We are a small robotics firm that builds to order for university laboratories and pilot lines.
Customers keep asking for one self-contained machine: a wheeled indoor robot with a six-axis collaborative arm, a wrist camera and a gripper, which fetches small objects and carries them.

1. Volume: 50 a year, each for a single customer. It is a premium product, but tooling has to pay back at that number.
2. Arm: 6 kg at the tool flange, 700 mm reach, return to a taught point within 0.1 mm.
3. Tool flange to ISO 9409-1-50-4-M6, so that customers can fit their own tools.
4. Gripper: objects up to 80 mm wide, squeezed with at least 70 N at any width.
5. Pick from benches 700 to 900 mm high, at least 250 mm in from the front edge. Set objects down on the robot itself, on a surface of at least 350 x 300 mm.
6. Pass doors of 800 mm clear width in its travelling position, and turn round in a dead-end aisle 1.4 m wide.
7. Drive at 0.9 m/s or more on level floors, and climb ramps of 1:12.
8. Total mass no more than 190 kg.
9. Three hours of mixed work on one charge.
10. People walk around it. It must slow down when someone is near ahead. If its front touches a leg at 0.3 m/s, it must stop and press with no more than 130 N.
11. With power off, the arm must not drop. Staff must still be able to free the arm and push the robot away.
12. It must stand safely with the loaded arm stretched to any side.
13. Laboratories add sensors and brackets of their own, and must be able to do so without drilling.
14. Battery and joint electronics must be reachable without taking the arm apart.
15. Hand driving and a small display on the machine, for setting up.

## Design

**Decisions**

1. **The shoulder sets the arm.** I use links of 329 and 311.5 mm and a wrist step of 106 mm, so the last joint's axis lies 746.5 mm from the shoulder axis. With the tool pointing down, 6 kg there asks 6 × 9.81 × 0.7465 = 44 N m. The arm's own weight adds about 59 N m (estimate), so the shoulder holds about 103 N m.

2. **Two joint sizes.** Six equal joints would mean one casting. But a large module weighs about 2.6 kg more than a small one (estimate), and three of them from J4 on add 2.6 × 9.81 × (2 × 0.64 + 0.75) = 52 N m, far over the shoulder's rating. Six different sizes would mean six castings at 50 a year. So J1 to J3 share a large module and J4 to J6 a small one.

   | Joint | Needs | Gear's mean rating |
   |---|---|---|
   | J1 | acceleration only | 108 N m |
   | J2 | 103 N m | 108 N m |
   | J3 | about 45 N m | 108 N m |
   | J4 | about 19 N m | 28 N m |
   | J5 | about 15 N m | 28 N m |
   | J6 | 6 N m with the load 100 mm off axis | 28 N m |

   The gears are strain wave units of 100:1, because backlash would spoil the 0.1 mm. Their crossed roller bearings carry the links. At 70% efficiency the large motor gives 1.5 × 100 × 0.7 = 105 N m, the small one 0.38 × 100 × 0.7 = 27 N m. The upper arm's thinnest section, 87 mm outside and 80 mm inside, sees 103 N m / 18,400 mm³ = 5.6 MPa.

3. **An arm that stays up.** A sprung pin drops between the claws of a steel star on the motor shaft. A pin that stopped the rotor dead would shock the gear, so the star slips between two linings: 170 N × 0.35 × 2 faces × 14 mm = 1.7 N m, against about 1.0 N m that the load puts on the rotor. Wrist keys are to lift the brakes when the motor supply is off, but fail under load (point 11 of the check).

4. **The arm stands on a raised deck.** To touch a 900 mm bench, the wrist must be at 1,155 mm. From the base's lid at 310 mm the shoulder would lie at 455 mm, 700 mm too low for links of 640 mm. On a deck at 785 mm the shoulder lies at 930 mm. The front frame is welded 40 x 3 mm square tube, because it takes the swinging arm. The platform and rear frame are slotted profile, which gives customers their mounting points.

5. **Turning in 1.4 m.** Steered wheels on a 0.65 m wheelbase at 45° lock would sweep about 2.6 m. Two driven wheels on the middle line, with four castors, turn the robot on the spot. The farthest bumper corner is √(297² + 571²) = 644 mm from the centre.

6. **Wheels that keep the floor.** With six rigid wheels, the driven pair would hang about 13 mm in the air at the foot of a 1:12 ramp. So each motor sits on a swing arm with 22 mm of wheel travel either way. The spring gives 3.4 N/mm × 69 mm = 235 N; the levers (255/180) and the unit's weight make about 400 N at the wheel, and about 250 N at full droop. The ramp needs 170 × 9.81 × (1/12 + 0.03) = 189 N. The motors give 2 × 17 / 0.1 = 340 N, and the tyres grip with 250 N at full droop at a friction of 0.5.

7. **Meeting a leg.** A laser scanner hangs in the 109 mm gap between base and platform and slows the robot to 0.3 m/s. A fixed touch edge has only 8 mm of give, so the bumper also slides back 25 mm on a linear guide. Without any delay, stopping in 33 mm needs 0.3² / 0.066 = 1.4 m/s². The spring holds the slide out with 1.8 N/mm × 27 mm = 49 N. The edge switches below 40 N, so it acts before the slide moves. At the end of travel the spring gives 94 N.

8. **A gripper that holds without power.** To close, a self-locking screw pulls a crosshead, which turns the knuckles of both fingers; parallel links keep the pads square. The gap runs from almost nothing to 90 mm. The actuator pulls with 700 N, so each pad presses with 350 N × 14/44 = 111 N at a gap of about 32 mm and 90 N when shut, both before friction.

9. **Power and wires.** A 24 V, 88 Ah battery holds 2,112 Wh. A converter makes 48 V for the arm. Wires run through the hollow joints in a tube fixed to the output flange, so nothing snags outside except the gripper's short cable. One thick cable joins the control box, under the deck, to the arm's foot. A two-channel safety relay first commands a controlled stop, and after 0.5 s drops the wheel contactors and the arm's motor supply.

**How it is made**

- Joint housings (300 a year) and elbows: sand cast A356, then milled and bored. Their hollow shapes would waste most of a solid block, and sand tooling suits this number.
- Links, flanges, shields, foot: turned 6061. Rotor shafts: turned C45 with ground journals.
- Covers, cover rings, camera shells, button box: printed PA12, with no moulds to pay for.
- Chassis: 8 mm laser-cut S235. Skirts and panels: 1.5 mm DC01, bent and coated.
- Deck and floor: 10 and 6 mm 6061, laser cut, then drilled in jigs.
- Frames: sawn 6063 tube and profile.
- Bought: gears, motors, bearings, wheels, castors, battery, drivers, computers, scanner, camera, joystick, display and its mount.

**Order of assembly and service**

1. Build and wire each joint on the bench.
2. Fit castors, drive units, bumper, rear edge, battery and electrics to the chassis.
3. Add shell, platform with scanner, floor, computer bay, front frame and deck.
4. Slide the control box in through the frame's front, then fit hand controls and display.
5. Stack the arm from the foot outwards, then camera and gripper.
6. With the wires plugged stage by stage, add the rear shelf, close covers and bands, test every stop.

The battery comes out to the rear after a core cover, its front plug, four panel screws and the rear battery stop. A joint's board lies under a cover with three or four screws.

**Check against the brief**

1. Volume: processes chosen for 50 a year; not costed, so whether the casting patterns and jigs pay back is to be worked out.
2. Reach: 746 mm from the shoulder to the last joint's axis; met. Payload: with the tool down the shoulder needs 103 of the 105 N m that its motor gives. That margin is smaller than the possible error in the estimated weights, so it is to be tested. A load held far out in line with the forearm goes beyond the 105 N m, so the arm computer refuses such a pose. Repeatability: to be tested.
3. Flange: four M6 on a 50 mm circle, a 63 mm rim, a 31.5 mm recess and a 6 mm pin hole, as the standard asks; met.
4. Gripper: 90 mm, met. 90 N at the worst width before pin friction; at a friction of 0.15, forks and pins take about 15% of it and leave 76 N; to be tested. With a pull of 600 N instead of 700 they would leave 65 N, and thin objects would miss the 70 N.
5. Benches: 280 mm in at 900 mm height, 320 mm at 700 mm; met. The mat gives 408 x 350 mm clear of the stop button's notch; met.
6. Doors: 713 mm with the display parked; met. The display overhangs the shell by about 100 mm and is the first thing to be knocked; that stays open until its mount parks it further in or a guard covers it. Aisle: 1.29 m; met.
7. Speed: 100 rpm on 200 mm wheels is 1.05 m/s, held to 1 m/s; met. Ramp: met by calculation.
8. Mass: budget 150 kg; the pieces add up to nearer 167 kg (estimate). Met, to be weighed.
9. Three hours allows 704 W on average. The arm takes about 220 W and the computers 105 W; to be tested.
10. Slowing down: the scanner is there for it, but how far ahead its field must reach to bring 1 m/s down to 0.3 m/s before a touch isn't shown; that is to be worked out, then tested. Touch: 94 N, provided that the robot stops within the 33 mm; that and the impact are to be tested. The joystick stands 41 mm behind the bumper's front, so an upright thigh keeps 41 − 33 = 8 mm from it when the bumper has used its travel; with the bumper 20 mm further back, the thigh would meet the joystick first. Its cable bows out to 23 mm behind the front, but gives way. A leaning leg can still meet the joystick first, so for it the need is missed: the room that it takes, and places for joystick and stop button that give it and stay clear of the swinging gripper, are to be worked out. Behind there is no scanner, so reversing is held to 0.1 m/s. At their peak of 45 N m the motors outdo the tyres' grip, so the wheels could press someone against a wall with 2 × 400 × 0.5 = 400 N or more. A fixed safety edge that reaches 40 mm behind the shell therefore stops them. Without any delay, stopping within its 8 mm of give needs 0.1² / 0.016 = 0.6 m/s²; to be tested.
11. Power off: the brakes hold the arm, and the wheel motors' hand release lets the robot be pushed; both met. The wrist keys can't free a loaded arm after a stop: the shoulder's pin bears 1.0 N m / 21 mm = 48 N at the claw and at least as much in its guide, so at a friction of 0.15 it takes 2 × 48 × 0.15 = 14 N or more to draw, while the solenoid's 2.5 mm plunger gives 4 N at most; missed. They also need the logic supply; with the battery switched off, freeing the arm is missed. Each joint needs a hand release for its pin that works from outside, and contacts that short the motor's windings whenever the motor supply is off, so that the freed arm sinks slowly instead of falling on someone. To be tested are the sinking speed, the push it takes to move the arm by hand, and the gear's load when power fails at full speed, as the shorted motor then brakes along with the pin.
12. Stability: to be tested on every side, because the sprung wheels carry 800 N that would otherwise hold the castors down.
13. Additions: met by the 8 mm slots of platform and rear frame, which take slot nuts.
14. Service: the battery and each joint's board come out with the arm in place, as told above; met.
15. Hand controls: joystick, three buttons and a 7 inch display; met.

The model below doesn't have the hand releases with their contacts, nor the room for a leaning leg. Both hold up its release.

design.py (build123d, millimetres) builds the pieces and their assembly, and ends with product, the parts list, where each made piece names the folder of its shop programs. Its other words: bodies: what moves as one, the first standing still; joins: how the copies of a body hold; joints: a tree, each at 0 in the pose drawn; stops: copies that meet at the end of a range; loops: pins that close a linkage; couples: gears, screws, belts and cables; rolls: how it runs on the floor; springs: their two ends; order: each copy with the way it comes from, and how far; show: about six seconds of the product at work; along: threaded on before the wire is fixed; yearly: how many are made in a year; spec: the ratings, loads, sizes and flows of such a product; drives: what moves each axis; tools: tool points with their payload; harnesses: wires and cables with their ends, holds and runs, cut to length. Part 1 of 5:

FILE: design.py
"""Mobile manipulator: a differential base, an open frame, and a six-axis collaborative arm of 700 mm reach with wrist camera and gripper."""
from math import asin, cos, degrees, radians, sin, sqrt
from types import SimpleNamespace as Sizes

from build123d import *


# ---------------------------------------------------------------- arm
ARM_X, ARM_Y = 0, -160
POSE = (-1, -44, 135, -25, 45, 135)  # J1 to J6, counted from the upright arm
TRAVEL = (270, 180, 155, 180, 180, 270)
UPPER_ARM, FOREARM, ELBOW_OFFSET, ELBOW_RISE = 329, 311.5, 130, 65
RATIO = 100
PLAY, BOND, PRESS, LEAD_IN = 0.04, 0.05, 0.02, 0.5  # off a pilot's diameter; in a bonded seat; off the hole of a pressed bearing or m6 pin; chamfer of seats and pilots
PORT_SCREWS, SEAM_SLOPE = 8, 0.5
GEAR_SCREWS, WAVE_LIP, V_RING, BAND_WALL = 12, 1.5, 4.5, 2
BEARING_WIDTH, SEAL_WIDTH, WAVE_SPRING = 7, 4, 1
STAR_THICK, STAR_CLAWS, STANDOFF, BOARD_THICK, SHIELD_RIM = 2, 4, 12, 1.6, 6
BRACKET_LONG, BRACKET_WIDE, BRACKET_HIGH, BRACKET_PITCH = 9, 20, 9, 14
CLAW_WIDE, CLAW_DEEP, CLIP_REACH, CLIP_HIGH, BUNDLE = 4, 3, 8, 3, 5
LINING, PRESSURE_WASHER, MAGNET_HUB, RETAINER, RETAINER_GROOVE, SHAFT_LAND = 0.5, 1, 1, 0.6, 0.3, 0.7  # the brake's slip clutch
TUBE_BUSH, CODE_DISC, CODE_HUB, FINE_PITCH, PLUG_WINDOW = 6, 1, 5, 1, (13, 9.5)
SEAM_WASHERS = {3: (7, 0.5), 5: (10, 1)}  # across and thick, ISO 10673
SOLENOID_D, SOLENOID_LONG, SOLENOID_NOSE, PIN_D, PIN_LONG, PIN_STROKE = 8, 14, 2, 4, 7, 2.5

# A joint's own frame: z along its axis toward the cover, x toward the side port, the origin where the two cross.
LARGE = Sizes(
    name="Large", r=60, wall=4.5, top=78, mouth=-62.5, face=-78, seam=32, ring=44, ring_slope=0.36, port_r=58, port_x=68.5, waist_r=43.5,
    bolt=5, bolt_long=20, post_r=50, posts=(45, 135, 225, 315), post_long=20, cover_wall=2.5, rated=108, peak=157, speed=180,
    bolt_r=51, play=0.12, pilot_r=43, pilot=3, port_flange=12.5, lip=4, lip_r=56.5, groove=6, neck_r=45, link_bore_r=40, dowel=4,
    gear_size=25, gear_r=55, gear_z=-60, gear_ring=22, gear_top=-26, spline_r=42.5, cup_r=32, wave=11, gear_screw=4, gear_screw_long=30,
    tie_r=38.5, ties=16, tie_long=65, hub_r=44, stator_r=34, bore_r=20.5, stack=32, turns=4, shield=10, rib=14,
    bearing="6805", journal_r=12.5, bearing_r=18.5, seal_r=16, shaft_bore_r=9.5, tube_r=9, star_r=22, brake_at=180, lead_at=270, lead_r=27, lead_d=7,
    sockets=[(-20, 22), (26, -14), (0, 25), (28, 13), (-20, -25), (-42, 18)],
    clutch_r=16, clutch_newtons=170, clutch_free=9,  # slips at 1.7 N m, the rated load being 1.1 at the rotor
    motor=1.5, amps=9, grams=dict(fixed=520, output=650, wave=140, stator=560, rotor=150))
SMALL = Sizes(
    name="Small", r=44, wall=3.5, top=60, mouth=-45.5, face=-56, seam=23.5, ring=31.5, ring_slope=0.39, port_r=42.5, port_x=50, waist_r=34,
    bolt=3, bolt_long=14, post_r=35.5, posts=(60, 180, 300), post_long=19, cover_wall=2, rated=28, peak=54, speed=225,
    bolt_r=37, play=0.1, pilot_r=32, pilot=2, port_flange=8, lip=2.5, lip_r=41, groove=3.5, neck_r=33, link_bore_r=30, dowel=3,
    gear_size=17, gear_r=40, gear_z=-44, gear_ring=15, gear_top=-20, spline_r=30, cup_r=22, wave=9, gear_screw=3, gear_screw_long=20,
    tie_r=27, ties=10, tie_long=45, hub_r=31, stator_r=24, bore_r=16.5, stack=13, turns=3, shield=9, rib=11,
    bearing="6804", journal_r=10, bearing_r=16, seal_r=13, shaft_bore_r=7.5, tube_r=7, star_r=16, brake_at=120, lead_at=240, lead_r=20, lead_d=5,
    sockets=[(15, -11), (-21, 2), (20, 9), (-2, 19), (4, -28), (-27, 16)],
    clutch_r=13, clutch_newtons=50, clutch_free=7,  # slips at 0.4 N m
    motor=0.38, amps=3.5, grams=dict(fixed=210, output=300, wave=60, stator=130, rotor=35))
for j in (LARGE, SMALL):  # the stack inside, from the gear to the board
    j.room_r = j.r - j.wall
    j.band = j.lip + j.groove
    j.chamber = j.gear_top - 3
    j.web = j.chamber + j.wall + 1.5
    j.bearing_z = j.gear_top + SEAL_WIDTH
    j.floor = j.bearing_z + BEARING_WIDTH
    j.stator_z = j.floor + j.turns + 0.5
    j.hub_top = j.stator_z + j.stack + j.turns + 0.5
    j.shield_top = j.hub_top + j.shield
    j.star_z = j.shield_top + (BRACKET_HIGH - STAR_THICK) / 2
    j.washer_z, j.magnet_z = j.star_z - LINING - PRESSURE_WASHER, j.star_z + STAR_THICK + LINING
    j.flats_z, j.retainer_z = j.washer_z - 0.5, j.magnet_z + MAGNET_HUB
    j.shaft_z, j.shaft_top = j.gear_top - 1 - j.wave, j.retainer_z + RETAINER + SHAFT_LAND
    j.end_r, j.flat, j.seat_r = j.journal_r - 0.5, j.journal_r - 1.2, j.journal_r + 1.5
    j.ground_r = j.journal_r + PRESS / 4
    j.board_z, j.board_r = j.shield_top + STANDOFF, j.room_r - 1
    j.post_top = j.board_z + BOARD_THICK + j.post_long
    j.tube_z, j.tube_top = j.gear_z - 4, j.shaft_top + 0.5
    j.port = Pos(j.port_x, 0, 0) * Rot(0, 90, 0)
UPPER_TUBE, FOREARM_TUBE = UPPER_ARM - 2 * LARGE.port_x, FOREARM - ELBOW_RISE - SMALL.port_x
COLLAR, ELBOW_WALL, ELBOW_FULL = 4, 4, 2.3  # the last is the power of the superellipse round the elbow's back
TIE_WEB, TIE_WEB_AT = (4, 22), (-7, 0, -15)  # thickness and width; the middle of its face, from the small port
ELBOW_IN, ELBOW_OUT = Pos(0, 0, LARGE.face), Pos(ELBOW_RISE, 0, -ELBOW_OFFSET) * Rot(0, 90, 0) * Rot(0, 0, 180)

FOOT_R, FOOT_HIGH, FOOT_RIM, FOOT_SOLE, FOOT_BOLT_R, FOOT_POCKET_R, FOOT_FLAT, FOOT_ROOM_R, GLAND_Z = 89, 67, 5, 10, 70, 11, 72, 54.5, 23
FOOT_DOWEL_R = 75
END_LIGHT, END_CAP, END_BOSS, END_FACE, END_FLAT, END_SCREW_R = -95, -100, -107.5, -113, 38, 36.5
TOOL_R, TOOL_BOLT_R, TOOL_RECESS_R, TOOL_RECESS = 31.5, 25, 15.75, 5  # ISO 9409-1-50-4-M6
END_PILOT, END_BOARD_R, END_POST_R, END_STANDOFF, BRIDGE_POST = 1.5, 30, 19, 5, 30
RING_LAMPS, RING_LAMP_R, GUIDE_THICK, GUIDE_HIGH, GUIDE_SLOT = 6, 25, 3, 3.2, 4
SOCKET_Z, SOCKETS = -72, (225, 270)
CAMERA_X, CAMERA_WALL, NECK_Z, NECK_WIDE, NECK_SCREWS, NECK_HOLE_Z = 74, 2.5, (-94, -61), 36, (-65, -82, -88.5), -73.5
CAMERA_BACK = [(-48, 10, 21), (-52, 18, 26), (-60, 25, 29), (-72, 29, 31), (-85, 30, 31), (-99, 30, 31)]  # z, half height, half width
CAMERA_NOSE = [(-99, 30, 31), (-130, 29, 30), (-158, 27, 28)]
CAMERA_BEZEL = [(-158, 27, 28), (-164, 26.5, 27.5), (-167, 25, 26)]
CAMERA_KEYS, CAMERA_PAD, LAMP_R, LAMP_SCREW_R, LENS_R, CAMERA_SCREW_R, NOSE_SCREW_Y = (-64, -84), 31.5, 25, 22, 14, 18, 23
CHIN_D, CHIN_AT, CHIN_Z, KEY_BAND = 14, (-19, 19), -109, 20  # the nose's two lobes; the band that carries the keys
NECK_DOWELS, NOSE_SPIGOT, CAMERA_FLAT, SOCKET_SEAT, KEY_LONG = [(9, -68), (-9, -87)], 2, 19, (14, 0.8), 7

# ---------------------------------------------------------------- gripper: z away from the flange, x the way it opens
GRIP_R, GRIP_CUP, GRIP_LID = 37.5, 36, 5
GRIP_FLOOR, GRIP_ROOM_R, GRIP_SCREW_R = 5, 31, 34.2
CHEEK_X, CHEEK_IN, CHEEK_OUT, CHEEK_TOP = 31.5, 12.2, 20, 80
KNUCKLE_AT, LINK_AT, LINK_LONG, LINK_WIDE, LINK_THICK, CRANK = (26, 56), (12, 74), 44, 10, 4, 14
GRIP_SHUT, GRIP_POSE, GRIP_MID, GRIP_OPEN = -5, 20, 31, 68  # lean of the links
CROSSHEAD, FORK_DEEP, ACTUATOR_R, ACTUATOR_SCREW_R = (35, 10), 8, 23, 9.85
FINGER_THICK, FINGER_FACE, FINGER_TIP, PAD_THICK, PAD_LONG, GRIP_PIN = 15, 6, 24, 2, 20, 4

# ---------------------------------------------------------------- base
BASE_X, BASE_Y, BASE_TOP, PANEL_LOW, SKIRT_LOW, SHEET, SHELL_FLANGE, TOP_THICK = 305, 440, 310, 182, 62, 1.5, 25, 2
ARCH = (-412, -212, 166)  # from y, to y, height
CHASSIS_Z, CHASSIS_THICK, CHASSIS_X, CHASSIS_Y = 182, 8, 300, 434
CHASSIS_TOP, SHELL_TOP = CHASSIS_Z + CHASSIS_THICK, BASE_TOP - TOP_THICK
PILLARS, PILLAR_D = [(x, y) for x in (-290, 290) for y in (-410, -165, 140, 410)], 12
WHEEL_R, WHEEL_WIDE, TRACK = 100, 50, 500
SWING_X, SWING_THICK, PIVOT_Y, PIVOT_Z, SPRING_Y, TAIL_Z, SWING = 205, 20, -180, 52, 75, 62, 7  # 22 mm of wheel travel each way
SPRING_D, SPRING_WIRE, SPRING_COILS, SPRING_FREE = 28, 3.2, 20, 186  # 400 N on each drive wheel, the rest on the castors
SLEEVE_D, BUFFER_D, BUFFER_HIGH, WASHER_R, WASHER_THICK = 20, 20, 15, 15, 3
MOTOR_PILOT, MOTOR_BOLT_R, CLEVIS_WIDE, CLEVIS_LONG, TAIL, PIVOT_D, PIVOT_EYE = 50, 35, 50, 40, 16, 12, 16
SPRING_Z = TAIL_Z + WASHER_THICK
CASTORS, CASTOR_R, CASTOR_WIDE, CASTOR_TRAIL, CASTOR_HOLES = [(-200, -325), (200, -325), (-185, 315), (185, 315)], 75, 45, 35, (80, 60)
CORE_X, CORE_Y = 180, (-142.5, 390)
RISER, RISER_Y = 25, (-125, 372.5)
RISER_X = CORE_X - SHEET - RISER / 2
BATTERY, BATTERY_Y, STRAP_Y, STRAP_WIDE, STRAP_FOOT = (260, 430, 110), 195, (70, 250), 30, 22
CONSOLE_X, CONSOLE_Z, PANEL_SCREWS = 60, (42, 94), [(x, BASE_Y - 16) for x in (-220, 220)]
STOP_WIDE, STOP_HIGH, HANDLE_X = 70, 25, 105
CHASSIS_WAYS, GROMMET_D = [(-135, -125), (135, -125), (60, -302)], 30
HANGER_Y, HANGER_PLATE, CARRIER, CARRIER_Y, CARRIER_Z = -357.5, (200, 120, 4), (436, 80, 30), -525, 75
TONGUE_THICK, CARRIER_WALL, CARRIER_END = 8, 4, (71, 21, 20)
GUIDE_RAIL, CARRIAGE, GUIDE_STACK = (42, 9.5), (60, 55, 12.6), 16  # wide miniature guide, size 15
BUMPER_TRAVEL, BUMPER_STOP, BUMPER_BOLT, BUMPER_POCKET = 25, (45, 55, 45), (6, 50), 22  # with the edge's own 8 mm, the bumper gives 33
BUMPER_SPRING = Sizes(d=22, wire=1.8, coils=7, free=74, fitted=BUMPER_TRAVEL + BUMPER_POCKET)  # holds the slide out until the edge has switched
TONGUE_TOP, CARRIER_BACK = CARRIER_Z - GUIDE_STACK, CARRIER_Y + CARRIER[1] / 2
BUMPER_X, BUMPER_SWEEP, BUMPER_Z, BUMPER_HIGH, BUMPER_DEEP, BUMPER_RAIL = 297, 14, 83, 18, 12, 8

# ---------------------------------------------------------------- platform and frames
PLATFORM_X, PLATFORM_Y, PLATFORM_Z, BIG, LIGHT, FLOOR_THICK = 282, (-425, 395), 419, 45, 30, 6
FLOOR_Z = PLATFORM_Z + BIG + FLOOR_THICK
CROSS_Y = (PLATFORM_Y[0] + BIG / 2, *RISER_Y)
RAIL_X = PLATFORM_X - BIG / 2
FLOOR_BOLTS = [(x * RAIL_X, 300) for x in (-1, 1)]
SLOT, CORE_HOLE, SLOT_SHAPE = 8.2, 6.8, {45: (4.5, 20, 12.5, 2.5), 30: (2.2, 16.5, 9, 4)}  # slot 8 profiles: lip, room across, depth, taper
FLOOR_HOLE, FLOOR_HOLE_D = (0, -71), 54
FRAME_X, FRAME_Y, TUBE, TUBE_WALL, DECK_Z, DECK_THICK, BEARER_X = 272.5, (-440, 0), 40, 3, 785, 10, 100
FRAME_TOP, FRAME_MID = DECK_Z - DECK_THICK, sum(FRAME_Y) / 2
FRAME_BOLTS = [(x * RAIL_X, y) for x in (-1, 1) for y in (-360, -220, -80)]
DECK_BOLTS = [(x * BEARER_X, y) for x in (-1, 1) for y in (-370, -220, -70)]
REAR_X, REAR_Y, REAR_TOP, MAST_Y, MAST_TOP, SHELF_THICK, MAT = FRAME_X - LIGHT / 2, (47, 380), 753, FRAME_Y[1] + LIGHT / 2, 925, 3, (440, 350, 2)
SHELF_Y, SHELF_SCREW_X, MAST_BOLT_Z = (REAR_Y[0] + LIGHT, REAR_Y[1] - LIGHT), 230, REAR_TOP + 9
BOX, BOX_AT, BOX_FOOT, BOX_LIP, TRAY, BOX_SKIN = (428, 255, 214), (9, -268), 20, 24, 2, 1
BOX_VENTS, BOX_SLOTS, BOX_LOCK = [(-124, 154), (-83, 154)], [(27, 132), (151, 132)], (31, 181)
BAY, BAY_AT, BAY_LIP = (400, 240, 135), (-10, 195), 18
CORNER_PLATE, CORNER_AT, CORNER_STRIP = (222, 150, 6), (-161, -460), (10, 8)
JOYSTICK_AT, BUTTON_BOX, BUTTON_AT, BUTTON_PITCH = (-216, -490), (118, 62, 64), (-115, -498), 26
BUTTON_NOTCH, BUTTON_SOLE, BUTTON_LID = (13, 8), 10, 6
BUTTON_WAY = 16
FRONT_STOP, RESET_AT, REAR_STOP, MAT_NOTCH = (-165, -358), (-170, -305), (212, 379), 24  # on the deck behind the joystick, and on the shelf's rear corner
MOUNT_ROOT, MOUNT_KNEE, MOUNT_HEAD, DISPLAY, DISPLAY_TURN = (-303, MAST_Y, 830), (-318, 150, 890), (-328, 285, 1068), (160, 44, 90), (36, 0)
GUSSET, SCANNER_PITCH, VESA = 36, 76, 75

# Bought electrical units: what they are, size, grams, finish, what carries them, and where (x, y, turn)
UNITS = {
    "Fuse block": ("fuse block 32 V 100 A with negative bus: slow fuses of 30 A, 2 x 15 A, 10 A and 2 A", (110, 50, 32), 250, "black plastic", "chassis", [(0, -150, 0)]),
    "Contactor": ("two-pole DC contactor 24 V 50 A with mirror contact, coil 3 W", (45, 40, 45), 300, "grey plastic", "chassis", [(-38, -225, 0), (38, -225, 0)]),
    "Wheel driver": ("brushless servo driver 24 V 15 A, 30 A peak, CAN, brake output, safe torque off, encoder output", (120, 75, 34), 400, "blue paint", "chassis", [(-160, -237, 0), (160, -237, 0)]),
    "Safety relay": ("two-channel safety controller 24 V 3 W with delayed, pulse-tested outputs and speed monitor", (100, 45, 40), 250, "yellow plastic", "chassis", [(-45, -305, 0)]),
    "Base computer": ("fanless computer 12 V 45 W with solid-state drive and CAN", (190, 150, 50), 1600, "aluminium", "bay", [(-80, 230, 0)]),
    "Converter 12 V": ("DC converter 24 V to 12 V 120 W", (100, 70, 36), 450, "aluminium", "bay", [(110, 215, 0)]),
    "Inertial unit": ("inertial measuring unit, USB 5 V", (36, 36, 16), 40, "#c0281e paint", "floor", [(-90, -68, 0)]),
    "Hub": ("self-powered USB hub 12 V, 5 V 1.5 A a port", (86, 28, 78), 300, "black paint", "floor", [(-233, 215, 90)]),
    "Arm computer": ("industrial computer 24 V 60 W with solid-state drive", (200, 140, 60), 1900, "aluminium", "box", [(-90, -30, 0)]),
    "Converter 48 V": ("DC converter 24 V to 48 V, 1300 W peak", (200, 60, 100), 1900, "aluminium", "box", [(-90, 82, 0)]),
    "Converter 24 V": ("isolated DC converter 24 V to 24 V 150 W", (64, 44, 35), 300, "aluminium", "box", [(72, 98, 0)]),
    "Dump resistor": ("braking resistor 10 ohm 100 W, aluminium clad, with thermal cut-out", (65, 46, 26), 130, "brass", "box", [(163, 94, 0)]),
    "IO module": ("input and output module 24 V, 8 in and 8 out, analogue channels", (64, 28, 50), 150, "green plastic", "box", [(72, -100, 0), (72, -68, 0)])}
EAR, EAR_THICK = 10, 4
# Their sockets: face, place on it, plug
PORTS = {
    "Fuse block": {"in": ("top", 0, 0, "screw"), "arm": ("top", 40, 14, "screw"), "computer": ("top", -40, 14, "screw"), "left": ("top", -38, -14, "screw"),
                   "right": ("top", 38, -14, "screw"), "safety": ("front", 0, 20, "screw")},
    "Contactor": {"in": ("top", 0, 10, "screw"), "out": ("top", 0, -10, "screw"), "coil": ("front", 0, 30, "Micro-Fit 2x2")},
    "Wheel driver": {"in": ("top", 0, -28, "screw"), "motor": ("top", -15, 28, "pluggable 5.08 3"), "feedback": ("top", 15, 28, "Micro-Fit 2x4"),
                     "bus in": ("top", -45, 28, "Micro-Fit 2x2"), "bus link": ("front", 0, 20, "Micro-Fit 2x2"), "safety": ("top", 40, -28, "Micro-Fit 2x3")},
    "Safety relay": {"in": ("back", 38, 20, "pluggable 3.81 2"), "loom": ("back", -28, 20, "Micro-Fit 2x9"), "left": ("top", 7, 10, "pluggable 3.81 4"), "right": ("top", 38, 10, "pluggable 3.81 4"),
                     "left driver": ("top", -25, -10, "Micro-Fit 2x3"), "right driver": ("top", 25, -10, "Micro-Fit 2x3"), "edge": ("right", 0, 30, "pluggable 3.81 2"),
                     "rear edge": ("right", 13, 26, "pluggable 3.81 2")},
    "Base computer": {"in": ("top", 70, -65, "screw"), "hub": ("front", -70, 36, "USB-A"), "inertial": ("front", 0, 36, "USB-A"), "bus": ("front", 20, 36, "Micro-Fit 2x2"),
                      "scanner": ("front", 40, 36, "RJ45"), "arm": ("front", 60, 36, "RJ45")},
    "Converter 12 V": {"in": ("front", 0, 24, "screw"), "out": ("top", -30, -26, "screw"), "hub": ("front", -30, 12, "screw")},
    "Hub": {"in": ("left", 0, 18, "screw"), "host": ("left", 0, 38, "USB-C"), "joystick": ("left", 0, 62, "USB-A"), "display": ("top", -25, 0, "USB-A")},
    "Arm computer": {"in": ("right", 55, 46, "pluggable 3.81 4"), "network": ("right", 33, 46, "RJ45"), "bus": ("right", 13, 46, "Micro-Fit 2x2"),
                     "camera": ("right", -12, 46, "USB-A"), "stop": ("top", 85, -60, "pluggable 3.81 2")},
    "Converter 48 V": {"in": ("right", 15, 85, "screw"), "through": ("right", 15, 65, "screw"), "out": ("right", -16, 50, "screw")},
    "Converter 24 V": {"in": ("top", -18, 0, "screw"), "out": ("top", 14, -12, "pluggable 3.81 8")},
    "IO module": {"bus": ("top", -17, 0, "pluggable 3.81 6"), "field": ("right", 0, 38, "Micro-Fit 2x4")}}
PLUG_ROOM = {"pluggable 5.08 3": (16, 15.5, 8), "USB-A": (12.5, 5.1, 12), "USB-C": (8.4, 2.6, 6.5), "RJ45": (11.9, 6.9, 13),
             **{f"Micro-Fit 2x{n}": (3 * n + 1.2, 7.2, 6) for n in (2, 3, 4, 9)}, **{f"pluggable 3.81 {n}": (3.81 * n + 1.2, 11.4, 6) for n in (2, 4, 6, 8)}}
TERMINAL_PITCH = 12
POWER_BOARD, POWER_BOARD_AT, POWER_STANDOFF = (110, 100), (90, 6), 8
FAN_AT, FAN, FAN_PITCH = (30, 165), 80, 71.5
BOX_SOCKETS = {  # place on the box's end, coupling thread, neck thread, pins, kind
    "Arm socket": ((-60, 80), 23, 20, 12, "hybrid, 2 x 15 A and 10 signal pins"), "Supply socket": ((100, 65), 23, 20, 2, "2 pins of 30 A"),
    "Network socket": ((100, 105), 12, 16, 8, "8 pins, X-coded"), "Stop socket": ((100, 140), 12, 16, 8, "8 pins, A-coded, male"), "Panel socket": ((-105, 100), 12, 16, 8, "8 pins, A-coded, female")}
BAY_WAYS, BAY_SIDE_WAY = [(-30, 52), (120, 52)], (-90, 38)  # in the front wall; in the left wall


# ================================================================ features that many pieces share
PITCH = {2: 0.4, 2.5: 0.45, 3: 0.5, 4: 0.7, 5: 0.8, 6: 1, 8: 1.25, 10: 1.5, 16: 1.5, 20: 1.5}
CLEAR = {2: 2.4, 2.5: 2.9, 3: 3.4, 4: 4.5, 5: 5.5, 6: 6.6, 8: 9, 10: 11}
ADD, CUT, KEEP = Mode.ADD, Mode.SUBTRACT, Mode.INTERSECT
HERE, FLIP = Location(), Rot(180, 0, 0)
TO_X, FROM_X, TO_Y, FROM_Y = Rot(0, 90, 0), Rot(0, -90, 0), Rot(-90, 0, 0), Rot(90, 0, 0)  # turn z to +x, -x, +y, -y


def outline(points, plane=Plane.XY):
    """A sketch through corners (u, v), or (u, v, radius) where a corner is round."""
    with BuildSketch(plane) as sketch:
        Polygon(*[p[:2] for p in points], align=None)
        for u, v, radius in (p for p in points if len(p) == 3):
            fillet(sketch.vertices().sort_by_distance((u, v, 0))[0], radius)
    return sketch.sketch


def oblong(u0, u1, v0, v1, radius=0):
    return [(u, v, radius) if radius else (u, v) for u, v in ((u0, v0), (u1, v0), (u1, v1), (u0, v1))]


def prism(points, start, end, plane=Plane.XY, mode=ADD):
    extrude(outline(points, plane.offset(start)), end - start, dir=plane.z_dir, mode=mode)


def block(x0, x1, y0, y1, z0, z1, radius=0, mode=ADD):
    prism(oblong(x0, x1, y0, y1, radius), z0, z1, mode=mode)


def turned(points, mode=ADD):
    revolve(outline(points, Plane.XZ), Axis.Z, mode=mode)


def rod(d, z0, z1, places=(HERE,), mode=ADD):
    with Locations(*[p * Pos(0, 0, (z0 + z1) / 2) for p in places]):
        Cylinder(d / 2, z1 - z0, mode=mode)


def hexagon(across, z0, z1, mode=ADD):
    prism([polar(across / sqrt(3), a) for a in range(0, 360, 60)], z0, z1, mode=mode)


def polar(r, angle):
    return r * cos(radians(angle)), r * sin(radians(angle))


def circle_of(count, r, z=0, first=0, frame=HERE):
    return [frame * Rot(0, 0, first + 360 * k / count) * Pos(r, 0, z) for k in range(count)]


def at_height(points, z, turn=HERE):
    return [Pos(x, y, z) * turn for x, y in points]


def grid(wide, long, x=0, y=0):
    return [(x + a * wide / 2, y + b * long / 2) for a in (-1, 1) for b in (-1, 1)]


def holes(places, d, depth, ream=False, sink=0, flat=False):
    """Like holes. Each place lies on the face, with z pointing out of it. sink: the countersink's diameter."""
    return Sizes(places=places, d=d, depth=depth, tap=0, ream=ream, sink=sink, flat=flat)


def tapped(places, size, depth, beyond=3, pitch=None):
    """Like threads, coarse unless a pitch is given; the core hole goes so many pitches beyond them."""
    pitch = pitch or PITCH[size]
    return Sizes(places=places, d=round(size - pitch, 2), depth=depth + beyond * pitch, tap=size, pitch=pitch, tap_depth=depth, ream=False, sink=0, flat=False)


def drill(*rows):
    for row in rows:
        r = row.d / 2
        mouth = [(row.tap / 2, 0), (row.tap / 2, -row.tap_depth), (r, -row.tap_depth)] if row.tap else [(row.sink / 2, 0), (r, r - row.sink / 2)] if row.sink else [(r, 0)]
        with BuildPart(mode=Mode.PRIVATE) as tool:
            turned([(0, 0), *mouth, (r, -row.depth), (0, -row.depth - (0 if row.flat else 0.6 * r))])
        with Locations(*row.places):
            add(tool.part, mode=CUT)


def folded(corners, thick, start, end, plane):
    """Sheet whose one face runs through the corners, with the metal on its left, bent at an inner radius of one thickness."""
    p = [Vector(*c) for c in corners]
    ways = [(b - a).normalized() for a, b in zip(p, p[1:])]
    near, far = [], []
    for k, corner in enumerate(p):
        a, b = ways[max(k - 1, 0)], ways[min(k, len(ways) - 1)]
        other = corner + Vector(-a.Y - b.Y, a.X + b.X) * (thick / (1 + a.dot(b)))
        radii = ((), ()) if k in (0, len(p) - 1) else ((2 * thick,), (thick,))[:: 1 if a.cross(b).Z > 0 else -1]
        near.append((corner.X, corner.Y, *radii[0]))
        far.append((other.X, other.Y, *radii[1]))
    prism(near + far[::-1], start, end, plane)


def make_ring(inner_r, outer_r, z0, z1):
    with BuildPart() as ring:
        turned(oblong(inner_r, outer_r, z0, z1))
    return ring.part


# ================================================================ standard parts
SCREWS = {  # standard, and by size: head across, head high, key
    "Cap screw": ("ISO4762", {2.5: (4.5, 2.5, 2), 3: (5.5, 3, 2.5), 4: (7, 4, 3), 5: (8.5, 5, 4), 6: (10, 6, 5), 8: (13, 8, 6), 10: (16, 10, 8)}),
    "Button screw": ("ISO7380", {3: (5.7, 1.65, 2), 4: (7.6, 2.2, 2.5), 5: (9.5, 2.75, 3), 6: (10.5, 3.3, 4), 8: (14, 4.4, 5)}),
    "Sunk screw": ("ISO10642", {3: (6.72, 1.86, 2), 4: (8.96, 2.48, 2.5), 6: (13.44, 3.72, 4), 8: (17.92, 4.96, 5)}),
    "Hex screw": ("ISO4017", {3: (5.5, 2, 0), 5: (8, 3.5, 0)}),
    "Tapping screw": ("TAPPING", {2.2: (4.2, 1.8, 1.5), 2.9: (5.5, 2.4, 2)})}


def make_screw(kind, d, long):
    across, high, key = SCREWS[kind][1][d]
    shank, r = [(0, -long), (0.38 * d, -long), (d / 2, 0.12 * d - long)], across / 2
    top = 0 if kind == "Sunk screw" else high
    with BuildPart() as screw:
        if kind == "Sunk screw":
            turned([*shank, (d / 2, -high), (r, 0), (0, 0)])
        elif kind == "Button screw":
            turned([*shank, (d / 2, 0), (r, 0), (r, 0.2 * high), (0.75 * r, 0.7 * high), (0.45 * r, high), (0, high)])
        elif kind == "Hex screw":
            washer, thick = SEAM_WASHERS[d]
            turned([*shank, (d / 2, -thick), (washer / 2, -thick), (washer / 2, 0), (0, 0)])
            hexagon(across, 0, high)
        else:
            turned([*shank, (d / 2, 0), (r, 0), (r, 0.9 * high), (r - 0.1 * high, high), (0, high)])
        if key:
            hexagon(key, top - 0.55 * high, top, CUT)
    return screw.part


def make_dowel(d, long):
    with BuildPart() as dowel:
        turned([(0, 0), (0.4 * d, 0), (d / 2, 0.1 * d), (d / 2, long - 0.1 * d), (0.4 * d, long), (0, long)])
    return dowel.part


def make_lock_nut(d=8):
    across, hexagon_high, high = {8: (13, 6.8, 9.2), 10: (16, 8.4, 11.4)}[d]
    with BuildPart() as nut:
        hexagon(across, 0, hexagon_high)
        rod(across - 1, hexagon_high, high)
        rod(d, 0, high, mode=CUT)
    return nut.part


SHOULDER_SCREWS = {6: (10, 4.5, 3, 5, 9.5), 12: (18, 9, 6, 10, 16)}  # ISO 7379: head across, head high, key, thread, its length


def make_shoulder_screw(d, long):
    """The ground shoulder is f9."""
    across, high, key, thread, thread_long = SHOULDER_SCREWS[d]
    with BuildPart() as screw:
        rod(across, 0, high)
        rod(d - PLAY, -long, 0)
        rod(thread, -long - thread_long, -long)
        hexagon(key, high / 2, high, CUT)
    return screw.part


def make_clinch_nut():
    with BuildPart() as nut:
        turned([(2, -0.9), (2.7, -0.9), (2.7, 0), (3.95, 0), (3.95, 2), (2, 2)])
    return nut.part


def make_standoff(long, d=3, across=5):
    with BuildPart() as standoff:
        hexagon(across, 0, long)
        rod(d, -5, 0)
        rod(d, max(long - d - 4, 0.3), long, mode=CUT)
    return standoff.part


def make_gland():
    with BuildPart() as gland:
        turned([(0, -8), (8, -8), (8, 5.5), (10.6, 5.5), (10.6, 19), (7.6, 25), (0, 25)])
        hexagon(19, 0, 3.5)
        rod(10, -8, 25, mode=CUT)
    return gland.part


def make_grommet(d, panel):
    with BuildPart() as grommet:
        r = d / 2
        turned([(r - 2, -1.5, 1), (r + 1, -1.5), (r + 1, 0), (r, 0), (r, panel), (r + 1, panel), (r + 1, panel + 1.5), (r - 2, panel + 1.5, 1)])
    return grommet.part


# ================================================================ joint modules
def port_screws(j, seat, z=0):
    return circle_of(PORT_SCREWS, j.bolt_r, z, 180 / PORT_SCREWS, seat)


def port_holes(j, seat, more=0):
    """The threads and the dowel hole of a face that takes an output flange or a link."""
    return [tapped(port_screws(j, seat), j.bolt, j.bolt_long - j.lip - SEAM_WASHERS[j.bolt][1] + 2 + more, 2), holes([seat * Pos(0, j.bolt_r, 0)], j.dowel - PRESS, 9, ream=True)]


def port_mouth(j, z):
    """The pilot bore's lead-in at the height of a port's face."""
    return [(j.pilot_r + LEAD_IN, z), (j.pilot_r, z - LEAD_IN)]


def lip_profile(j):
    """Pilot, bolting lip and spanner groove, from a mating face at z = 0."""
    pilot = j.pilot_r - j.play / 2
    return [(pilot - LEAD_IN, -j.pilot), (pilot, LEAD_IN - j.pilot), (pilot, 0), (j.lip_r, 0), (j.lip_r, j.lip), (j.neck_r, j.lip), (j.neck_r, j.band)]


def lip_dowel(j, seat):
    return holes([seat * Pos(0, j.bolt_r, 0) * FLIP], j.dowel + 0.1, j.lip + 0.3)


def slot_lip(j, seat):
    """Open slots, so that the hexagon screws slip in from the side."""
    with Locations(*[p * Pos(5, 0, j.lip / 2) for p in port_screws(j, seat)]):
        Box(10, CLEAR[j.bolt], j.lip, mode=CUT)
    rod(CLEAR[j.bolt], 0, j.lip, port_screws(j, seat), CUT)
    drill(lip_dowel(j, seat))


def slant(z, slope):
    return Plane((0, 0, z), x_dir=(1, 0, slope), z_dir=(-slope, 0, 1))


def port_blend(j):
    """The flowing neck from the side port into the barrel."""
    rails, r = [], j.port_r - 0.3
    for t in (0, 0.2, 0.4, 0.6, 0.8, 1):
        points = []
        for y, z in (polar(r, a) for a in range(0, 360, 10)):
            start, crease = Vector(j.port_x - COLLAR, y, z), Vector(sqrt(j.r**2 - y**2), y, z)
            end = Vector(*polar(j.r - 1, 1.13 * degrees(asin(y / j.r))), z * (1.05 + 0.3 * (y / r) ** 2))
            points.append(start * (1 - t) ** 2 + crease * (2 * t * (1 - t)) + end * t**2)
        rails.append(Wire([Edge.make_spline(points, periodic=True, parameters=list(range(len(points) + 1)))]))
    root = Wire([Edge.make_spline([Vector(0, *polar(r / 2, a)) for a in range(0, 360, 10)], periodic=True, parameters=list(range(37)))])
    skins = [*Shell.make_loft(rails).faces(), *Shell.make_loft([rails[-1], root], ruled=True).faces(), Face(rails[0]), Face(root)]
    return Solid(Shell(skins)).fix()


def housing_skin(j, stock=0):
    with BuildPart() as skin:
        rod(2 * j.r, j.mouth - stock, j.top, [Rot(0, 0, 180)])
        add(port_blend(j))
        rod(2 * j.port_r, -COLLAR, stock, [j.port])
        split(bisect_by=slant(j.seam, SEAM_SLOPE).offset(1.35 * stock), keep=Keep.BOTTOM)
    return skin.part


def housing_room(j):
    """The cable way round the motor hub and behind the port's flange."""
    with BuildPart() as room:
        rod(2 * (j.bolt_r + j.bolt / 2 + 0.5), -j.port_x, -j.port_flange, [j.port])
        fillet(room.edges().group_by(Axis.X)[-1], 2)
        rod(2 * j.r, j.face, j.web, mode=CUT)
        turned([(0, j.web), (j.room_r, j.web, 3), (j.room_r, j.top), (0, j.top)])
        turned([(0, j.web - 1), (j.hub_r + 4, j.web - 1), (j.hub_r + 4, j.web), (j.hub_r, j.web, 3), (j.hub_r, j.hub_top), (0, j.hub_top)], CUT)
        block(-j.rib / 2, j.rib / 2, -j.r, j.r, j.web - 1, j.hub_top - 4, mode=CUT)  # two ribs brace the hub
    return room.part


def housing_bores(j):
    """Gear chamber, spline pilot, seal seat, bearing seat and stator seat."""
    c = LEAD_IN
    return [(j.room_r, j.mouth), (j.room_r, j.chamber), (j.spline_r + c, j.chamber), (j.spline_r, j.chamber + c), (j.spline_r, j.gear_top), (j.seal_r, j.gear_top),
            (j.seal_r, j.bearing_z), (j.bearing_r - PRESS / 2, j.bearing_z), (j.bearing_r - PRESS / 2, j.floor - c), (j.bearing_r + c, j.floor), (j.stator_r - 1, j.floor),
            (j.stator_r - 1, j.stator_z), (j.stator_r, j.stator_z), (j.stator_r, j.hub_top - c), (j.stator_r + c, j.hub_top)]


def tie_bolts(j, z):
    return circle_of(j.ties, j.tie_r, z, 180 / j.ties)


def hub_holes(j):
    return [holes(tie_bolts(j, j.hub_top), CLEAR[j.gear_screw], j.hub_top - j.gear_top + 0.5)]


def port_opening(j, stock=0):
    """The cast window behind the pilot bore; the gear chamber's wall stays shut."""
    with BuildPart() as opening:
        rod(2 * j.pilot_r - 4, -j.port_flange - 1, stock, [j.port])
        rod(2 * j.r, j.face, j.web, mode=CUT)
    return opening.part


def pilot_bore(j, deep):
    with BuildPart() as bore:
        turned([(0, 0), *port_mouth(j, 0), (j.pilot_r, -deep), (0, -deep)])
    return bore.part


def make_housing(j):
    with BuildPart() as housing:
        add(housing_skin(j))
        add(housing_room(j), mode=CUT)
        rod(2 * j.hub_r, j.web, j.hub_top)
        add(port_opening(j), mode=CUT)
        add(j.port * pilot_bore(j, j.pilot + 1), mode=CUT)
        turned([(0, j.mouth), *housing_bores(j), (0, j.hub_top)], CUT)
        drill(*port_holes(j, j.port, j.lip - 1.5), *hub_holes(j))
    return housing.part


def flange_outside(j):
    pilot = j.cup_r - PLAY / 2
    return [*[(r, z + j.face) for r, z in lip_profile(j)], (j.port_r + 0.5, j.face + j.band), (j.port_r + 0.5, j.mouth - 0.5), (j.gear_r, j.mouth - 0.5),
            (j.gear_r, j.gear_z), (pilot, j.gear_z), (pilot, j.gear_z + 1.5), (pilot - LEAD_IN, j.gear_z + 2)]


def flange_inside(j):
    seat = j.tube_r + BOND / 2
    return [(seat + LEAD_IN, j.gear_z + 2), (seat, j.gear_z + 1.5), (seat, j.tube_z), (j.tube_r - 1, j.tube_z), (j.tube_r - 1, j.tube_z - 1), (j.tube_r, j.tube_z - 2),
            (j.link_bore_r - 1, j.tube_z - 2), (j.link_bore_r - 1, j.face - j.pilot)]


def flange_holes(j):
    return [tapped(circle_of(GEAR_SCREWS, j.bolt_r, j.gear_z), j.gear_screw, j.gear_z - j.face - j.band + 2 * PITCH[j.gear_screw], 0.3)]


def make_output_flange(j):
    with BuildPart() as flange:
        turned(flange_outside(j) + flange_inside(j))
        slot_lip(j, Pos(0, 0, j.face))
        drill(*flange_holes(j))
    return flange.part


def double_d(j, z0, z1, gap=0.05):
    """The room for a rotor shaft's end with its two flats."""
    with BuildPart() as room:
        rod(2 * (j.end_r + gap), z0, z1)
        block(-j.r, j.r, -j.flat - gap, j.flat + gap, z0, z1, mode=KEEP)
    return room.part


def shaft_profile(j):
    c, seat, shoulder = 0.3, j.seat_r - BOND / 2, j.gear_top - 1
    return [(j.end_r - c, j.shaft_z), (j.end_r, j.shaft_z + c), (j.end_r, shoulder), (j.ground_r, shoulder), (j.ground_r, j.floor), (j.seat_r, j.floor),
            (j.seat_r, j.stator_z - 2), (j.seat_r + 1, j.stator_z - 2), (j.seat_r + 1, j.stator_z), (seat, j.stator_z), (seat, j.hub_top - c), (seat - c, j.hub_top),
            (j.ground_r, j.hub_top), (j.ground_r, j.flats_z), (j.end_r, j.flats_z), (j.end_r, j.shaft_top - c), (j.end_r - c, j.shaft_top)]


def bush_seat(j):
    r, z = j.tube_r + 1, j.shaft_top - TUBE_BUSH
    return [(r, j.shaft_top), (r, z), (j.shaft_bore_r, z)]


def make_rotor_shaft(j):
    with BuildPart() as shaft:
        turned([(j.shaft_bore_r, j.shaft_z), *shaft_profile(j), *bush_seat(j)])
        turned(oblong(j.end_r - RETAINER_GROOVE, j.end_r, j.retainer_z, j.retainer_z + RETAINER), CUT)
        for z0, z1 in ((j.shaft_z, j.gear_top - 1), (j.flats_z, j.shaft_top)):
            block(-j.r, j.r, j.flat, j.r, z0, z1, mode=CUT)
            block(-j.r, j.r, -j.r, -j.flat, z0, z1, mode=CUT)
    return shaft.part


def code_seat(j):
    return holes([Pos(0, 0, j.tube_top)], 2 * j.tube_r - 1.5, CODE_HUB + 2, ream=True)


def make_cable_tube(j):
    with BuildPart() as tube:
        turned(oblong(j.tube_r - 1, j.tube_r, j.tube_z, j.tube_top))
        drill(code_seat(j))
    return tube.part


def make_tube_bush(j):
    """Centres the cable tube's free end in the rotor shaft."""
    bore, r, z = j.tube_r + PLAY, j.tube_r + 1 + PRESS, j.shaft_top - TUBE_BUSH
    with BuildPart() as bush:
        turned([(bore + LEAD_IN, z), (r, z), (r, j.shaft_top), (bore, j.shaft_top), (bore, z + LEAD_IN)])
    return bush.part


def posts(j, z):
    return [Rot(0, 0, a) * Pos(j.post_r, 0, z) for a in j.posts]


def brake_place(j):
    return Rot(0, 0, j.brake_at) * Pos(j.star_r + 0.5, 0, j.shield_top)


def bracket_screws(z):
    return at_height([(BRACKET_LONG / 2, y * BRACKET_PITCH / 2) for y in (-1, 1)], z)


def shield_outside(j):
    pilot = j.stator_r - PLAY / 2
    return [(pilot - 0.3, j.hub_top - 2), (pilot, j.hub_top - 1.7), (pilot, j.hub_top), (j.hub_r, j.hub_top), (j.hub_r, j.shield_top - SHIELD_RIM),
            (j.board_r, j.shield_top - SHIELD_RIM), (j.board_r, j.shield_top)]


def shield_inside(j):
    seat, seat_top = j.bearing_r + 0.015, j.hub_top + BEARING_WIDTH + WAVE_SPRING
    return [(j.stator_r - 1.3, j.hub_top - 2), (j.stator_r - 1.3, j.hub_top), (j.bearing_r + LEAD_IN, j.hub_top), (seat, j.hub_top + LEAD_IN),
            (seat, seat_top), (j.bearing_r - 2, seat_top), (j.bearing_r - 2, j.shield_top)]


def shield_holes(j):
    ties = tie_bolts(j, j.shield_top)
    return [holes(ties, CLEAR[j.gear_screw], j.shield + 0.5), holes(ties, 2 * j.gear_screw, j.gear_screw + 0.3, flat=True), tapped(posts(j, j.shield_top), 3, SHIELD_RIM + 1),
            tapped([brake_place(j) * p for p in bracket_screws(0)], 2.5, 6), holes([Pos(*polar(j.lead_r, j.lead_at), j.shield_top)], j.lead_d, j.shield + 0.3)]


def make_end_shield(j):
    with BuildPart() as shield:
        turned(shield_outside(j) + shield_inside(j)[::-1])
        block(j.hub_r + 0.5, j.r, -j.r, j.r, j.hub_top, j.shield_top, mode=CUT)  # the wires pass here
        drill(*shield_holes(j))
    return shield.part


def make_brake_star(j):
    """Turns on the shaft between two friction linings: the pin stops only the star, and the linings brake the rotor."""
    with BuildPart() as star:
        with BuildSketch() as claws:
            Circle(j.star_r - CLAW_DEEP)
            with PolarLocations(j.star_r - CLAW_DEEP, STAR_CLAWS, 180 / STAR_CLAWS):  # straight flanks, so that the load can't lift the pin out
                Rectangle(2 * CLAW_DEEP, CLAW_WIDE)
            fillet(claws.vertices().sort_by_distance((0, 0, 0))[: 2 * STAR_CLAWS], 0.8)
            Circle(j.end_r + 0.1, mode=CUT)
        extrude(amount=STAR_THICK)
    return star.part


def make_pressure_washer(j):
    with BuildPart() as washer:
        rod(2 * j.clutch_r, 0, PRESSURE_WASHER)
        add(double_d(j, 0, PRESSURE_WASHER, 0.1), mode=CUT)
    return washer.part


def make_brake_lining(j):
    return make_ring(j.end_r + 0.1, j.clutch_r, 0, LINING)


def make_clutch_spring(j):
    return make_ring(j.journal_r + 0.1, j.journal_r + 1.9, j.hub_top + BEARING_WIDTH, j.washer_z)


def make_retaining_ring(j):
    with BuildPart() as ring:
        turned(oblong(j.end_r - RETAINER_GROOVE, j.end_r + 1.2, j.retainer_z, j.retainer_z + RETAINER))
        block(0, j.r, -0.5, 0.5, j.retainer_z, j.shaft_top, mode=CUT)
    return ring.part


def bracket_holes():
    back = Pos(BRACKET_LONG, 0, BRACKET_HIGH / 2) * TO_X
    return [holes(bracket_screws(BRACKET_HIGH), CLEAR[2.5], BRACKET_HIGH + 0.5), holes([back], 6, SOLENOID_NOSE, flat=True), holes([back], PIN_D, BRACKET_LONG + 1, ream=True)]


def make_brake_bracket():
    with BuildPart() as bracket:
        block(0, BRACKET_LONG, -BRACKET_WIDE / 2, BRACKET_WIDE / 2, 0, BRACKET_HIGH)
        drill(*bracket_holes())
    return bracket.part


def pin_profile():
    r = (PIN_D - PLAY) / 2
    return [(r, 0), (r, PIN_LONG - 0.4), (r - 0.4, PIN_LONG)]


def make_brake_pin():
    with BuildPart() as pin:
        turned([(0, 0), *pin_profile(), (0, PIN_LONG)])
        drill(holes([FLIP], 1.5, 2.5))
    return pin.part


def make_solenoid():
    with BuildPart() as solenoid:
        turned([(0, -SOLENOID_LONG), (SOLENOID_D / 2, -SOLENOID_LONG), (SOLENOID_D / 2, 0), (2.97, 0), (2.97, SOLENOID_NOSE), (1.25, SOLENOID_NOSE), (1.25, -8), (0, -8)])
    return solenoid.part


def make_brake_plunger():
    with BuildPart() as plunger:
        rod(2.5 - PLAY, -8, SOLENOID_NOSE)
        rod(1.5 - BOND, SOLENOID_NOSE, SOLENOID_NOSE + 2.2)
    return plunger.part


def brake_lead(j):
    return polar(j.star_r + BRACKET_LONG + 8, j.brake_at)


def clip_place(j):
    return Pos(j.hub_r - 4.5, 0, j.board_z + BOARD_THICK)


def make_wire_clip():
    with BuildPart() as clip:
        block(-2.5, CLIP_REACH, -2.5, 2.5, 0, CLIP_HIGH, 2)
        rod(BUNDLE + 2.4, 0, CLIP_HIGH, [Pos(CLIP_REACH, 0, 0)])
        rod(BUNDLE, 0, CLIP_HIGH, [Pos(CLIP_REACH, 0, 0)], CUT)
        block(CLIP_REACH, CLIP_REACH + 4, -0.3, 0.3, 0, CLIP_HIGH, mode=CUT)
        turned([(0, -4), (1.5, -4), (2.35, -BOARD_THICK - 0.1), (1.95, -BOARD_THICK - 0.1), (1.95, 0), (0, 0)])
        block(-0.8, 0.8, -3, 3, -4, 0, mode=CUT)
    return clip.part


def make_wire_grip(j):
    """A split bush that is closed round the wires and pushed into the board: it ends their twist before the plugs."""
    r, top = j.tube_r - 1, BOARD_THICK
    with BuildPart() as grip:
        turned([(BUNDLE / 2 + 1, -0.8), (r + 0.6, -0.8), (r + 0.6, 0), (r, 0), (r, top), (r + 0.6, top), (r + 0.6, top + 1), (BUNDLE / 2 + 1.5, top + 2), (BUNDLE / 2, top + 2), (BUNDLE / 2, 0.2)])
    return grip.part


def make_joint_board(j):
    with BuildPart() as board:
        with BuildSketch():
            Circle(j.board_r)
            Circle(j.tube_r - 1, mode=CUT)
            with Locations((j.hub_r + 10.5, 0)):
                Rectangle(20, 2 * j.r, mode=CUT)
            with Locations(*[polar(j.post_r, a) for a in j.posts]):
                Circle(1.6, mode=CUT)
            with Locations(polar(j.lead_r, j.lead_at)):
                RectangleRounded(*PLUG_WINDOW, 1, mode=CUT)  # the plugs of motor and brake pass, so the board lifts off alone
            with Locations(brake_lead(j)):
                Circle(3, mode=CUT)
            with Locations((clip_place(j).position.X, 0)):
                Circle(2, mode=CUT)
        extrude(amount=BOARD_THICK)
    return board.part


def make_gear_spline(j):
    """Circular spline with the crossed roller bearing's inner ring."""
    with BuildPart() as spline:
        turned(oblong(j.cup_r + 0.7, j.spline_r - PLAY / 2, j.gear_z + 2.5, j.gear_top))
        rod(j.gear_screw, -12, 0, tie_bolts(j, j.gear_top), CUT)
    return spline.part


def make_flexspline(j):
    """Hat-shaped flexspline with the crossed roller bearing's outer ring and its lip seal."""
    with BuildPart() as hat:
        top = j.gear_z + j.gear_ring
        turned([(j.cup_r, j.gear_z), (j.gear_r, j.gear_z), (j.gear_r, top), (j.spline_r + 0.05, top), (j.spline_r + 0.05, j.gear_z + 2), (j.cup_r + 0.6, j.gear_z + 2),
                (j.cup_r + 0.6, j.gear_top - 1), (j.cup_r, j.gear_top - 1)])
        rod(CLEAR[j.gear_screw], 0, j.gear_ring, circle_of(GEAR_SCREWS, j.bolt_r, j.gear_z), CUT)
    return hat.part


def make_wave_generator(j):
    """Ordered with the Oldham hub, which takes up the shaft's offset, bored for the two flats."""
    with BuildPart() as wave:
        rod(2 * j.cup_r - 0.2, j.shaft_z, j.gear_top - 1)
        add(double_d(j, j.shaft_z, j.gear_top), mode=CUT)
        turned(oblong(j.tube_r + 0.5, j.end_r + 4, j.shaft_z - WAVE_LIP, j.shaft_z))
    return wave.part


def make_grease_seal(j):
    """Sits on the cable tube and runs on the wave generator's hub, so that no grease creeps through the rotor shaft to brake and encoders."""
    r, z = j.tube_r, j.shaft_z - WAVE_LIP
    with BuildPart() as seal:
        turned([(r - 0.2, z - V_RING), (r + 2.5, z - V_RING), (r + 3, z - 2.2), (r + 1, z - 2.2), (r + 3, z - 0.3), (r + 2.5, z + 0.2), (r - 0.2, z - 1.8)])
    return seal.part


def make_lead_bush(j):
    r = (j.lead_d - BOND) / 2
    with BuildPart() as bush:
        turned([(r - 0.4, -j.shield), (r, -j.shield), (r, 0), (r + 1, 0), (r + 1, 1), (r - 0.4, 1, 0.5)])
    return bush.part


def make_stator(j):
    with BuildPart() as stator:
        turned(oblong(j.bore_r, j.stator_r - BOND / 2, j.stator_z, j.stator_z + j.stack))
        turned(oblong(j.bore_r + 0.5, j.stator_r - 1.8, j.stator_z - j.turns, j.hub_top - 0.5, 1))
    return stator.part


def make_rotor(j):
    return make_ring(j.seat_r, j.bore_r - 0.5, j.stator_z, j.stator_z + j.stack)

def make_motor_encoder_ring(j):
    """The joint's only encoder magnet. Its steel hub sits on the flats and is the clutch's upper plate."""
    z, r, hub = j.magnet_z, j.tube_r + 5.5, j.clutch_r + 0.5
    with BuildPart() as ring:
        turned([(0, z), (hub, z), (hub, j.retainer_z), (r + 3, j.retainer_z), (r + 3, j.board_z - 2), (r, j.board_z - 2), (r, j.retainer_z), (0, j.retainer_z)])
        add(double_d(j, z, j.retainer_z, PLAY / 2), mode=CUT)
    return ring.part


def make_output_encoder_ring(j):
    """A reflective code disc that seats on the tube's end. Its hub is bonded into the tube with removable compound, rounds the mouth for the wires, and is drawn out to open the joint."""
    z, hub = j.tube_top, (code_seat(j).d - PLAY) / 2
    with BuildPart() as ring:
        turned([(hub - 0.5, z - CODE_HUB), (hub, z - CODE_HUB), (hub, z), (j.tube_r + 5, z), (j.tube_r + 5, z + CODE_DISC), (hub - 0.5, z + CODE_DISC, 1)])
    return ring.part


def slanted_ring(inner_r, outer_r, low, high):
    with BuildPart() as ring:
        turned(oblong(inner_r, outer_r, -20, 100))
        split(bisect_by=low, keep=Keep.TOP)
        split(bisect_by=high, keep=Keep.BOTTOM)
    return ring.part


def make_cover_seal(j, wide=1.5):
    # a round cord of 1.5 that the housing squeezes to 1.2, drawn square
    seam, r = slant(j.seam, SEAM_SLOPE), j.r - j.wall / 2
    return slanted_ring(r - wide / 2, r + wide / 2, seam.offset(-0.3), seam.offset(1.2))


def make_cover_ring(j):
    """The wedge-shaped seal carrier between housing and cover."""
    top = slant(j.ring, j.ring_slope)
    with BuildPart() as ring:
        add(slanted_ring(j.room_r, j.r, slant(j.seam, SEAM_SLOPE), top.offset(1.5)))
        add(slanted_ring(j.r - j.cover_wall - 0.2, j.r + 1, top, top.offset(3)), mode=CUT)
        add(make_cover_seal(j, 1.8), mode=CUT)
    return ring.part


def make_cover(j):
    w, floor = j.cover_wall, j.post_top + 2
    crown = [(0, 0), (j.r, 0), (j.r, j.top - 6, 6), (j.r - 4.5, j.top - 0.6, 3), (j.r - 7.5, j.top - 0.6), (j.r - 8.5, j.top), (0, j.top)]
    with BuildPart() as cover:
        turned(crown)
        with BuildPart(mode=CUT):
            turned([(0, 0), (j.r - w, 0), (j.r - w, j.top - 7), (j.r - 6, j.top - w - 0.6), (0, j.top - w - 0.6)])
            with BuildSketch(*[Plane(p) for p in posts(j, j.post_top)]):
                SlotCenterPoint((6, 0), (0, 0), 11)
            extrude(amount=10, mode=CUT)
        with BuildSketch(*[Plane(p) for p in posts(j, floor)]):
            SlotCenterPoint((6, 0), (0, 0), 7)
        extrude(amount=10, mode=CUT)
        rod(CLEAR[3], -3, 0, posts(j, floor), CUT)
        split(bisect_by=slant(j.ring, j.ring_slope), keep=Keep.TOP)
    return cover.part


def make_seam_band(j):
    """Its bore is under the lip's size, so it grips."""
    return make_ring(j.port_r - BAND_WALL, j.port_r, 0, j.band)


# ================================================================ foot and links
def foot_outside():
    return [(FOOT_R, 0), (FOOT_R, FOOT_RIM), (FOOT_R - 2, FOOT_RIM), (LARGE.port_r, FOOT_HIGH)]


def foot_inside():
    under = FOOT_HIGH - LARGE.port_flange
    return [*port_mouth(LARGE, FOOT_HIGH), (LARGE.pilot_r, under), (FOOT_ROOM_R, under), (FOOT_ROOM_R, 0)]


def foot_bolts(z):
    return circle_of(4, FOOT_BOLT_R, z, 45)


def foot_holes():
    return [holes(foot_bolts(FOOT_SOLE), CLEAR[10], FOOT_SOLE + 1), holes(circle_of(2, FOOT_DOWEL_R, 0, 90, FLIP), 6.1, 9),
            tapped([Pos(FOOT_FLAT, 0, GLAND_Z) * TO_X], 16, FOOT_FLAT - FOOT_ROOM_R + 3)]


def make_foot():
    with BuildPart() as foot:
        turned(foot_outside() + foot_inside())
        with BuildSketch(*[Plane(p) for p in foot_bolts(FOOT_SOLE)]):
            SlotCenterPoint((15, 0), (0, 0), 2 * FOOT_POCKET_R)
        extrude(amount=FOOT_HIGH, mode=CUT)
        block(FOOT_FLAT, FOOT_R, -FOOT_R, FOOT_R, FOOT_SOLE, FOOT_HIGH, mode=CUT)
        drill(*port_holes(LARGE, Pos(0, 0, FOOT_HIGH)), *foot_holes())
    return foot.part


def make_link(j, long):
    """A waisted tube with a bolting lip at each end."""
    end = [(j.link_bore_r, -j.pilot), *lip_profile(j), (j.port_r, j.band), (j.port_r, j.band + COLLAR)]
    far = [(r, long - z) for r, z in end]
    with BuildPart() as link:
        with BuildSketch(Plane.XZ):
            with BuildLine():
                Polyline(*end[::-1], *far)
                ThreePointArc(end[-1], (j.waist_r, long / 2), far[-1])
            make_face()
        revolve(axis=Axis.Z)
        slot_lip(j, HERE)
        slot_lip(j, Pos(0, 0, long) * FLIP)
    return link.part


def make_upper_arm():
    return make_link(LARGE, UPPER_TUBE)


def make_forearm():
    return make_link(SMALL, FOREARM_TUBE)


def elbow_bend(inset):
    """Circles that fan about the inner corner, from the large port to the small one."""
    x0, z0, sections = ELBOW_RISE - 2, LARGE.face - 2, []
    for c, s in (polar(1, a) for a in range(0, 91, 15)):
        inner = Vector(x0 - (x0 - LARGE.port_r) * c, 0, z0 - (z0 + ELBOW_OFFSET - SMALL.port_r) * s)
        full = (abs(c) ** ELBOW_FULL + s**ELBOW_FULL) ** (-1 / ELBOW_FULL)
        outer = Vector(x0 - (x0 + LARGE.port_r) * c * full, 0, z0 - (z0 + ELBOW_OFFSET + SMALL.port_r) * s * full)
        across = inner - outer
        sections.append(Wire.make_circle(across.length / 2 - inset, Plane((inner + outer) / 2, x_dir=across, z_dir=across.cross(Vector(0, 1, 0)))))
    return Solid.make_loft(sections)


def elbow_skin(stock=0):
    with BuildPart() as skin:
        add(elbow_bend(0.3))
        rod(2 * LARGE.port_r, -2, stock, [ELBOW_IN])
        rod(2 * SMALL.port_r, -2, stock, [ELBOW_OUT])
    return skin.part


def elbow_room():
    with BuildPart() as room:
        add(elbow_bend(ELBOW_WALL))
        split(bisect_by=Plane(ELBOW_IN).offset(-LARGE.port_flange), keep=Keep.BOTTOM)
        split(bisect_by=Plane(ELBOW_OUT).offset(-SMALL.port_flange), keep=Keep.BOTTOM)
    return room.part


def elbow_web():
    """Cast across the small port; the forearm's wires are tied to it."""
    with BuildPart() as web:
        with Locations(ELBOW_OUT * Pos(*TIE_WEB_AT)):
            Box(TIE_WEB[0], 2 * LARGE.r, TIE_WEB[1], align=(Align.MAX, Align.CENTER, Align.CENTER))
        add(elbow_bend(ELBOW_WALL / 2), mode=KEEP)
    return web.part


def make_elbow():
    with BuildPart() as elbow:
        add(elbow_skin())
        add(elbow_room(), mode=CUT)
        for j, seat in ((LARGE, ELBOW_IN), (SMALL, ELBOW_OUT)):
            rod(2 * j.pilot_r - 4, -j.port_flange - 1, 0, [seat], CUT)
            add(seat * pilot_bore(j, j.pilot + 1), mode=CUT)
        add(elbow_web())
        drill(*port_holes(LARGE, ELBOW_IN), *port_holes(SMALL, ELBOW_OUT))
    return elbow.part


# ================================================================ end module and camera
def end_outside():
    r = SMALL.port_r
    return [(r - 2.15, END_CAP), (r - 2.15, END_LIGHT), (r, END_LIGHT), (r, SMALL.face)]


def end_inside():
    return [*port_mouth(SMALL, SMALL.face), (SMALL.pilot_r, END_CAP + LEAD_IN), (SMALL.pilot_r + LEAD_IN, END_CAP)]


END_DOWEL = Pos(0, END_SCREW_R, END_CAP)


def end_screws(z):
    return [p * FLIP for p in circle_of(4, END_SCREW_R, z, 45)]


def tool_sockets(sunk=SOCKET_SEAT[1]):
    """M8 x 1 connectors, IEC 61076-2-104, each on a spot face."""
    return [Rot(0, 0, a) * Pos(SMALL.port_r - sunk, 0, SOCKET_Z) * TO_X for a in SOCKETS]


def socket_seats():
    return holes(tool_sockets(0), *SOCKET_SEAT, flat=True)


def neck_dowels():
    return [Pos(END_FLAT, y, z) * TO_X for y, z in NECK_DOWELS]


def neck_places(heights, x=END_FLAT):
    return [Pos(x, 0, z) * TO_X for z in heights]
